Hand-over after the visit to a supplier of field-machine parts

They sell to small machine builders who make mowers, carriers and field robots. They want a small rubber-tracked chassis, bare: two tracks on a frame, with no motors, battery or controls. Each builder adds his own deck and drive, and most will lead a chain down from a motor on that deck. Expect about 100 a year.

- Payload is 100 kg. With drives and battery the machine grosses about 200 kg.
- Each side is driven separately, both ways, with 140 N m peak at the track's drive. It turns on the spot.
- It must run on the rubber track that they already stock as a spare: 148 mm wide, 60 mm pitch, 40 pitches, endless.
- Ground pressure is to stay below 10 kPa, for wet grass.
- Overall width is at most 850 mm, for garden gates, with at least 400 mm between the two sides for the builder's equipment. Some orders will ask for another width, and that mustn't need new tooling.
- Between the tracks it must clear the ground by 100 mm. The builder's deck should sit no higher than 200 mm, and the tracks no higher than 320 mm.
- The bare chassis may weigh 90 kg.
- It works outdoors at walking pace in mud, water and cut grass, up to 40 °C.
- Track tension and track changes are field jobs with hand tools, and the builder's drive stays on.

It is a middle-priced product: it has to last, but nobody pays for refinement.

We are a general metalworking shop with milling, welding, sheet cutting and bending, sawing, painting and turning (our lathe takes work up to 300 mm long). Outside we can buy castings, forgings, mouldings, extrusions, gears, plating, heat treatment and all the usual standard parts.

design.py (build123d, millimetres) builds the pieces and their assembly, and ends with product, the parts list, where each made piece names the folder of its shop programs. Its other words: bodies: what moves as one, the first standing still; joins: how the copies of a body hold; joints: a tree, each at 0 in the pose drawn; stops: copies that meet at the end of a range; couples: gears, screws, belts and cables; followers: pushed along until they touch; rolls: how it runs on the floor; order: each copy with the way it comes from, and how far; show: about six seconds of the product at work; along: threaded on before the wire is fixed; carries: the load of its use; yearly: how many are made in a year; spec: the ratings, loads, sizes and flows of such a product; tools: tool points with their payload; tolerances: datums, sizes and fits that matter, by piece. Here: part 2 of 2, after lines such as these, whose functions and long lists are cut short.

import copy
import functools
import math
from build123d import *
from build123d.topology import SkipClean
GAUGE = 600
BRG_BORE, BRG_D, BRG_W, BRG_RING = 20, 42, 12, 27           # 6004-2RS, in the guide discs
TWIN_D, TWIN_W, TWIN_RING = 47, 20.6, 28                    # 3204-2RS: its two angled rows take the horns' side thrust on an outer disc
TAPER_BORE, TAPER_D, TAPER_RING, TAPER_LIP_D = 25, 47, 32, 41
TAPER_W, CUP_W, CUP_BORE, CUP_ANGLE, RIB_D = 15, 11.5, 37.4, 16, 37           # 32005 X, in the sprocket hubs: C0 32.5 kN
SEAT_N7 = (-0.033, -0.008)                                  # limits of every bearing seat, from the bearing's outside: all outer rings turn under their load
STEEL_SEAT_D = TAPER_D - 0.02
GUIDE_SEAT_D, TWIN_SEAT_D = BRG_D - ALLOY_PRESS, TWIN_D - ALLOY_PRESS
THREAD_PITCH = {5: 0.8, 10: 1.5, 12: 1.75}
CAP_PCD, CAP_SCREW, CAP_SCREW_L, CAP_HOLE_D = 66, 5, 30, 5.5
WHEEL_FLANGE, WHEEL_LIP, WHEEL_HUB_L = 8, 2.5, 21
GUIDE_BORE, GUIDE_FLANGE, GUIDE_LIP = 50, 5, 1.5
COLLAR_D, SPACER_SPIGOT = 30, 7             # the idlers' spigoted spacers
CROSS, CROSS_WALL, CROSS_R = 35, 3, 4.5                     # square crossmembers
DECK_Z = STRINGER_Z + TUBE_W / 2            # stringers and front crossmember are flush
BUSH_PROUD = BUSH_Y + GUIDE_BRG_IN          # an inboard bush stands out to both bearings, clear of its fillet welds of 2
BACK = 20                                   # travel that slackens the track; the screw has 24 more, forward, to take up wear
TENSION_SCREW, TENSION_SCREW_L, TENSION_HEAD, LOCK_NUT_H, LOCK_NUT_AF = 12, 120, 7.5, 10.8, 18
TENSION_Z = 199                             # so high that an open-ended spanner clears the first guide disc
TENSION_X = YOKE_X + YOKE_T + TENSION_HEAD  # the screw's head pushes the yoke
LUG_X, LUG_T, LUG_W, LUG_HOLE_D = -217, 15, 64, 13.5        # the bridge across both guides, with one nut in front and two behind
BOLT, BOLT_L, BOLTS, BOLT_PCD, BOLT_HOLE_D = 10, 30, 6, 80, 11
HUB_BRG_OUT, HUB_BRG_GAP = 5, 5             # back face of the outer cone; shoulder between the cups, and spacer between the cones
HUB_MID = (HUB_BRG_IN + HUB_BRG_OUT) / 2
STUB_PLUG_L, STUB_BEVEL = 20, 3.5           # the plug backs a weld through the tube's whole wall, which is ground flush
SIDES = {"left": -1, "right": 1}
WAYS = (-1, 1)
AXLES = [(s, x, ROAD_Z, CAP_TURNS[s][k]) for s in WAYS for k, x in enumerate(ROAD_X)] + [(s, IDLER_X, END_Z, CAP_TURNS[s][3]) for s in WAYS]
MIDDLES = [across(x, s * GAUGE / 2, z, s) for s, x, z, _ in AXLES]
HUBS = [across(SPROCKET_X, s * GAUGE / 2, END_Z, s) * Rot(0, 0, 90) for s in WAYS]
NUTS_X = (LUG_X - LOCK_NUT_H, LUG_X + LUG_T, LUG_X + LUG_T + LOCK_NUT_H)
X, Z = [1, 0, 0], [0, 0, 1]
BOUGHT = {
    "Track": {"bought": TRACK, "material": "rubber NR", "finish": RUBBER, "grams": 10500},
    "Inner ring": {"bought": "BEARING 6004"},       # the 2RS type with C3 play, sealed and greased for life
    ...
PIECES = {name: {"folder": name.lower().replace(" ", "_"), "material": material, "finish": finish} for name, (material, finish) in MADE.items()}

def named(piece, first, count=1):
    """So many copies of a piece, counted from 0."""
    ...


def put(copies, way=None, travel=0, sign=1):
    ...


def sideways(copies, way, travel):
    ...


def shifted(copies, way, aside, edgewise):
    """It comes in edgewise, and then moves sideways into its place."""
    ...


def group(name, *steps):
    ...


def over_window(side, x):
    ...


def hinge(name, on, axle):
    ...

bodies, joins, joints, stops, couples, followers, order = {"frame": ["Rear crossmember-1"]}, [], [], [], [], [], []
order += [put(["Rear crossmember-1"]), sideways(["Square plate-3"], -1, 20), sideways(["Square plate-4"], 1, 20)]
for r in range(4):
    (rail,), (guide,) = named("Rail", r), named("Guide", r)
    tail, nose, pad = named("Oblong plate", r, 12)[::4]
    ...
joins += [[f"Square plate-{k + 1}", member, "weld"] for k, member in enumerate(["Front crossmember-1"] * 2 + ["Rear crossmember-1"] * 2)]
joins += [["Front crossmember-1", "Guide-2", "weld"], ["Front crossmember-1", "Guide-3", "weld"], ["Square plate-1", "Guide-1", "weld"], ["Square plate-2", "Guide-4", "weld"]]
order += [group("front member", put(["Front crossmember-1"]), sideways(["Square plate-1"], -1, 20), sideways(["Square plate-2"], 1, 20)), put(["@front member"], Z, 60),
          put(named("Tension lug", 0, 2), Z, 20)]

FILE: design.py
for k in range(2):
    (stringer,), (stay,), (plate, pad) = named("Stringer", k), named("Stay", k), named("Oblong plate", 12 + k, 4)[::2]
    joins += [[stringer, piece, "weld"] for piece in ("Front crossmember-1", plate, pad)]
    joins += [[piece, "Rear crossmember-1", "weld"] for piece in (pad, stay)] + [[*named("Stub axle", k), piece, "weld"] for piece in (stay, "Rear axle-1")]
    order += [put([stay], X, 2 * CROSS), put([pad], Z, 20), group(f"stringer {k + 1}", put([stringer]), put([plate], X, 20)), put([f"@stringer {k + 1}"], Z, 40)]
order += [group("rear axle", put(["Rear axle-1"]), *[sideways(named("Stub axle", k), s, STUB_PLUG_L + 10) for k, s in enumerate(WAYS)]), put(["@rear axle"], X, 40)]
for k, side in enumerate(SIDES):
    front_nut, *rear_nuts = named("Lock nut", 3 * k, 3)
    order += [group(f"{side} screw", put(named("Tension screw", k)), put([front_nut], X, TENSION_SCREW_L)), put([f"@{side} screw"], X, 100, -1),
              *[put([nut], X, 70) for nut in rear_nuts]]

# Wheels: the inboard screw of each axle clamps two bearings and the clamp bush (on an idler, the inboard arm and its spacers) against the axle's step;
# the outboard screw clamps the third bearing against the other end of that step.
SHIFT = BUSH_PROUD / 2      # leaves a guide disc the same room on both sides as it goes in
after_track = {}
for a, (s, *_) in enumerate(AXLES):
    k, idler = (s + 1) // 2, a >= 6
    side = list(SIDES)[k]
    wheel, carrier = (f"{side} idler", f"{side} fork") if idler else (f"{side} wheel {a % 3 + 1}", "frame")
    (middle,) = named("Idler guide disc", k) if idler else named("Road guide disc", a)
    (hub,), (nut_ring,), screws = named("Guide hub", a), named("Guide ring", a), named("Guide screw", 3 * a, 3)
    (inner,), (outer,), (clip,) = named("Inner ring", a), named("Outer ring", a), named("Circlip", a)
    discs = {f"{wheel} guide": middle}
    bodies[f"{wheel} guide"] = [middle, hub, nut_ring, *screws, outer, clip]
    joins += [[outer, hub, "press"], [clip, hub, "snap"]]      # circlips go in with pliers
    order += [group(f"{wheel} guide", put([hub]), sideways([inner, outer], s, 25), sideways([clip], s, 15), sideways([middle], s, 25), sideways([nut_ring], s, 15),
                    sideways(screws, -s, 25))]
    edgewise = [-160, 0, 0] if idler else [0, 0, -120]
    steps = [shifted([f"@{wheel} guide"], s, SHIFT, edgewise), sideways(named("Wheel axle", a), s, 130)]
    if idler:
        (arms, gussets, spacers), (yoke_copy,) = (named(piece, 2 * k, 2) for piece in ("Fork arm", "Gusset", "Long spacer")), named("Yoke", k)
        bodies[carrier] = [*arms, yoke_copy, *gussets, *spacers, *named("Wheel axle", a), inner,
                           *[c for piece in ("Twin inner ring", "Axle washer", "Axle screw") for c in named(piece, 2 * a, 2)]]
        joins += [[piece, yoke_copy, "weld"] for piece in arms + gussets] + [[*pair, "weld"] for pair in zip(gussets, arms)]
        steps[:0] = [put([yoke_copy]), put(arms, Z, 20, -1), put(gussets, Z, 40), shifted(spacers[:1], s, SPACER_SPIGOT + 1, edgewise), sideways(spacers[1:], -s, 15)]
    for e, way in enumerate(WAYS, 2 * a):
        name = f"{wheel} {'outer' if way == s else 'inner'}"
        (disc,) = named("Idler disc", e - 12) if idler else named("Road disc", e)
        (hub,), (outer,) = named("Wheel hub", e), named("Twin outer ring", e)
        discs[name] = disc
        bodies[name] = [disc, hub, outer, *named("Cap", e), *named("Cap screw", 3 * e, 3)]
        joins += [[outer, hub, "press"]]
        order += [group(f"{name} hub", put([hub]), sideways([*named("Twin inner ring", e), outer], way, 25))]
        steps += [sideways([f"@{name} hub"], way, 35), sideways(named("Axle washer", e), way, 10), sideways(named("Axle screw", e), way, 25)]
        disc_on = [sideways([disc], way, 45), sideways(named("Cap", e), way, 20), sideways(named("Cap screw", 3 * e, 3), way, CAP_SCREW_L + 10)]
        if idler and way == s:
            after_track[side] = disc_on
        else:
            steps += disc_on
    order += [group(carrier, *steps), put([f"@{carrier}"], X, 220, -1)] if idler else steps
    joints += [hinge(name, carrier, MIDDLES[a]) for name in discs]
    couples += [{"follows": name, "drive": f"{side} sprocket", "between": [disc, f"Sprocket-{k + 1}"], "belt": f"Track-{k + 1}"} for name, disc in discs.items()
                if disc != middle or not (idler or over_window(s, AXLES[a][1]))]

# Sprockets, tracks and tensioners. The nut in front of the lug takes the track's pull, and the two behind it lock the screw.
# Open-ended spanners reach head and nuts from the side, over the first road wheel; 2 N m on the screw tensions a track.
# A fork travels 44 in all. A new track stops it at 0, so the 24 that take up wear are not in the ranges
TURNS_BACK, TURNS_HOME, TURNS_OFF = (360 * travel / THREAD_PITCH[TENSION_SCREW] for travel in (BACK, NUTS_X[0] - TENSION_X, TENSION_X + TENSION_SCREW_L - NUTS_X[1]))
for k, (side, s) in enumerate(SIDES.items()):
    name, (hub,) = f"{side} sprocket", named("Hub", k)
    cones, cups, seals = (named(piece, 2 * k, 2) for piece in ("Bearing cone", "Bearing cup", "Hub seal"))
    bolts, washers, nuts = (named(piece, BOLTS * k, BOLTS) for piece in ("Hub bolt", "Hub washer", "Hub nut"))
    bodies[name] = [hub, *named("Sprocket", k), *cups, *seals, *bolts, *washers, *nuts]
    joins += [[piece, hub, "press"] for piece in cups + seals]
    joints[:0] = [hinge(name, "frame", HUBS[k]),
                  {"name": f"{side} tension", "type": "slide", "on": "frame", "moves": f"{side} fork", "at": list(MIDDLES[6 + k].position), "axis": X,
                   "range": [0, BACK]}]
    stops += [{"joint": f"{side} tension", "at": BACK, "between": [f"Yoke-{k + 1}", f"Guide-{2 * k + 1}"]}]
    followers += [{"joint": f"{side} tension", "between": [f"Yoke-{k + 1}", f"Tension screw-{k + 1}"], "toward": 1}]     # the track's pull pushes it, not a spring
    # Hub and sprocket are built on the bench, on a dummy journal that keeps the spacer in line, and stay on when a track is changed.
    order += [group(name, put([hub]), sideways([cones[0], cups[0]], -s, 30), sideways(seals[:1], -s, 15), sideways(named("Inner spacer", k), s, 35),
                    sideways([cones[1], cups[1]], s, 30), sideways(seals[1:], s, 15), sideways(named("Sprocket", k), s, 25),
                    sideways(bolts, s, 40), sideways(washers, -s, 30), sideways(nuts, -s, 30)),
              sideways([f"@{name}"], s, 50), sideways(named("End cap", k), s, 15), sideways(named("Spring washer", k), s, 10), sideways(named("End bolt", k), s, 35)]
    # With the chassis on blocks, the fork right back and the idler's outboard disc off, the track is hooked on the sprocket,
    # and its horns are lifted past the road wheels and over the idler's guide disc. The outboard disc then slides in beside them.
    order += [{"put": named("Track", k), "in_place": "wound"}, *after_track[side]]
    screw, clamp, jam = f"{side} screw", f"{side} clamp nut", f"{side} jam nut"
    (lug_copy,), (screw_copy,), (front_nut, clamp_nut, jam_nut) = named("Tension lug", k), named("Tension screw", k), named("Lock nut", 3 * k, 3)
    thread = {"type": "screw", "at": [LUG_X, s * GAUGE / 2, TENSION_Z], "axis": X, "pitch": THREAD_PITCH[TENSION_SCREW]}
    bodies[screw], bodies[clamp], bodies[jam] = [screw_copy], [clamp_nut], [jam_nut]
    joints += [{"name": screw, "on": "frame", "moves": screw, **thread, "range": [0, TURNS_HOME], "after": {jam: 360, clamp: 360}, "holds_by": [clamp_nut, lug_copy]},
               {"name": clamp, "on": screw, "moves": clamp, **thread, "range": [0, TURNS_OFF], "after": {jam: TURNS_OFF}, "comes_out": True},
               {"name": jam, "on": screw, "moves": jam, **thread, "range": [0, TURNS_OFF], "comes_out": True}]
    stops += [{"joint": screw, "at": TURNS_HOME, "between": [screw_copy, front_nut]}, {"joint": clamp, "at": 0, "between": [clamp_nut, lug_copy]},
              {"joint": jam, "at": 0, "between": [jam_nut, clamp_nut]}]


def turn_both(what, degrees, seconds):
    return {"move": {f"{side} {what}": degrees for side in SIDES}, "seconds": seconds}


show = [{"move": {"roll": 600}, "seconds": 2}, {"move": {"roll": 0}, "seconds": 2},
        turn_both("jam nut", 360, 0.2), turn_both("clamp nut", 360, 0.2), turn_both("screw", TURNS_BACK, 0.9),
        turn_both("screw", 0, 0.9), turn_both("clamp nut", 0, 0.2), turn_both("jam nut", 0, 0.2)]


def bearing_seats(seat_d, bearing_d, *heights):
    """A hub's seats, each bored to N7."""
    return {"features": [{"at": [seat_d / 2, 0, z], "size": [round(bearing_d + limit - seat_d, 3) for limit in SEAT_N7]} for z in heights]}


# It is sold without motors, battery or controls, so it has no drives, supply rails or cables.
product = {
    "name": "Small rubber-tracked chassis 148",
    "yearly": 100,
    "pieces": {**PIECES, **BOUGHT},
    "bodies": bodies,
    "joins": joins,
    "joints": joints,
    "stops": stops,
    "couples": couples,
    "followers": followers,
    "order": order,
    "tolerances": {"Hub": bearing_seats(STEEL_SEAT_D, TAPER_D, *[HUB_MID + way * (HUB_BRG_GAP + CUP_W) / 2 for way in WAYS]),
                   "Wheel hub": bearing_seats(TWIN_SEAT_D, TWIN_D, WHEEL_LIP + TWIN_W / 2),
                   "Guide hub": bearing_seats(GUIDE_SEAT_D, BRG_D, GUIDE_LIP + BRG_W / 2)},
    "rolls": {"along": [-1, 0, 0], "wheels": [["left sprocket", "Sprocket-1"], ["right sprocket", "Sprocket-2"]]},
    "show": show,
    "carries": [{"on": ["Stringer-1", "Stringer-2"], "newtons": 1000}],
    "tools": [{"on": "Stringer-1", "at": [0, 0, DECK_Z], "payload_kg": 100}],
    "spec": {"size": [1094, 748, 284], "grams": 79000,
             "loads": [{"joint": f"{side} sprocket", "newton_metres": 140} for side in SIDES]},
}
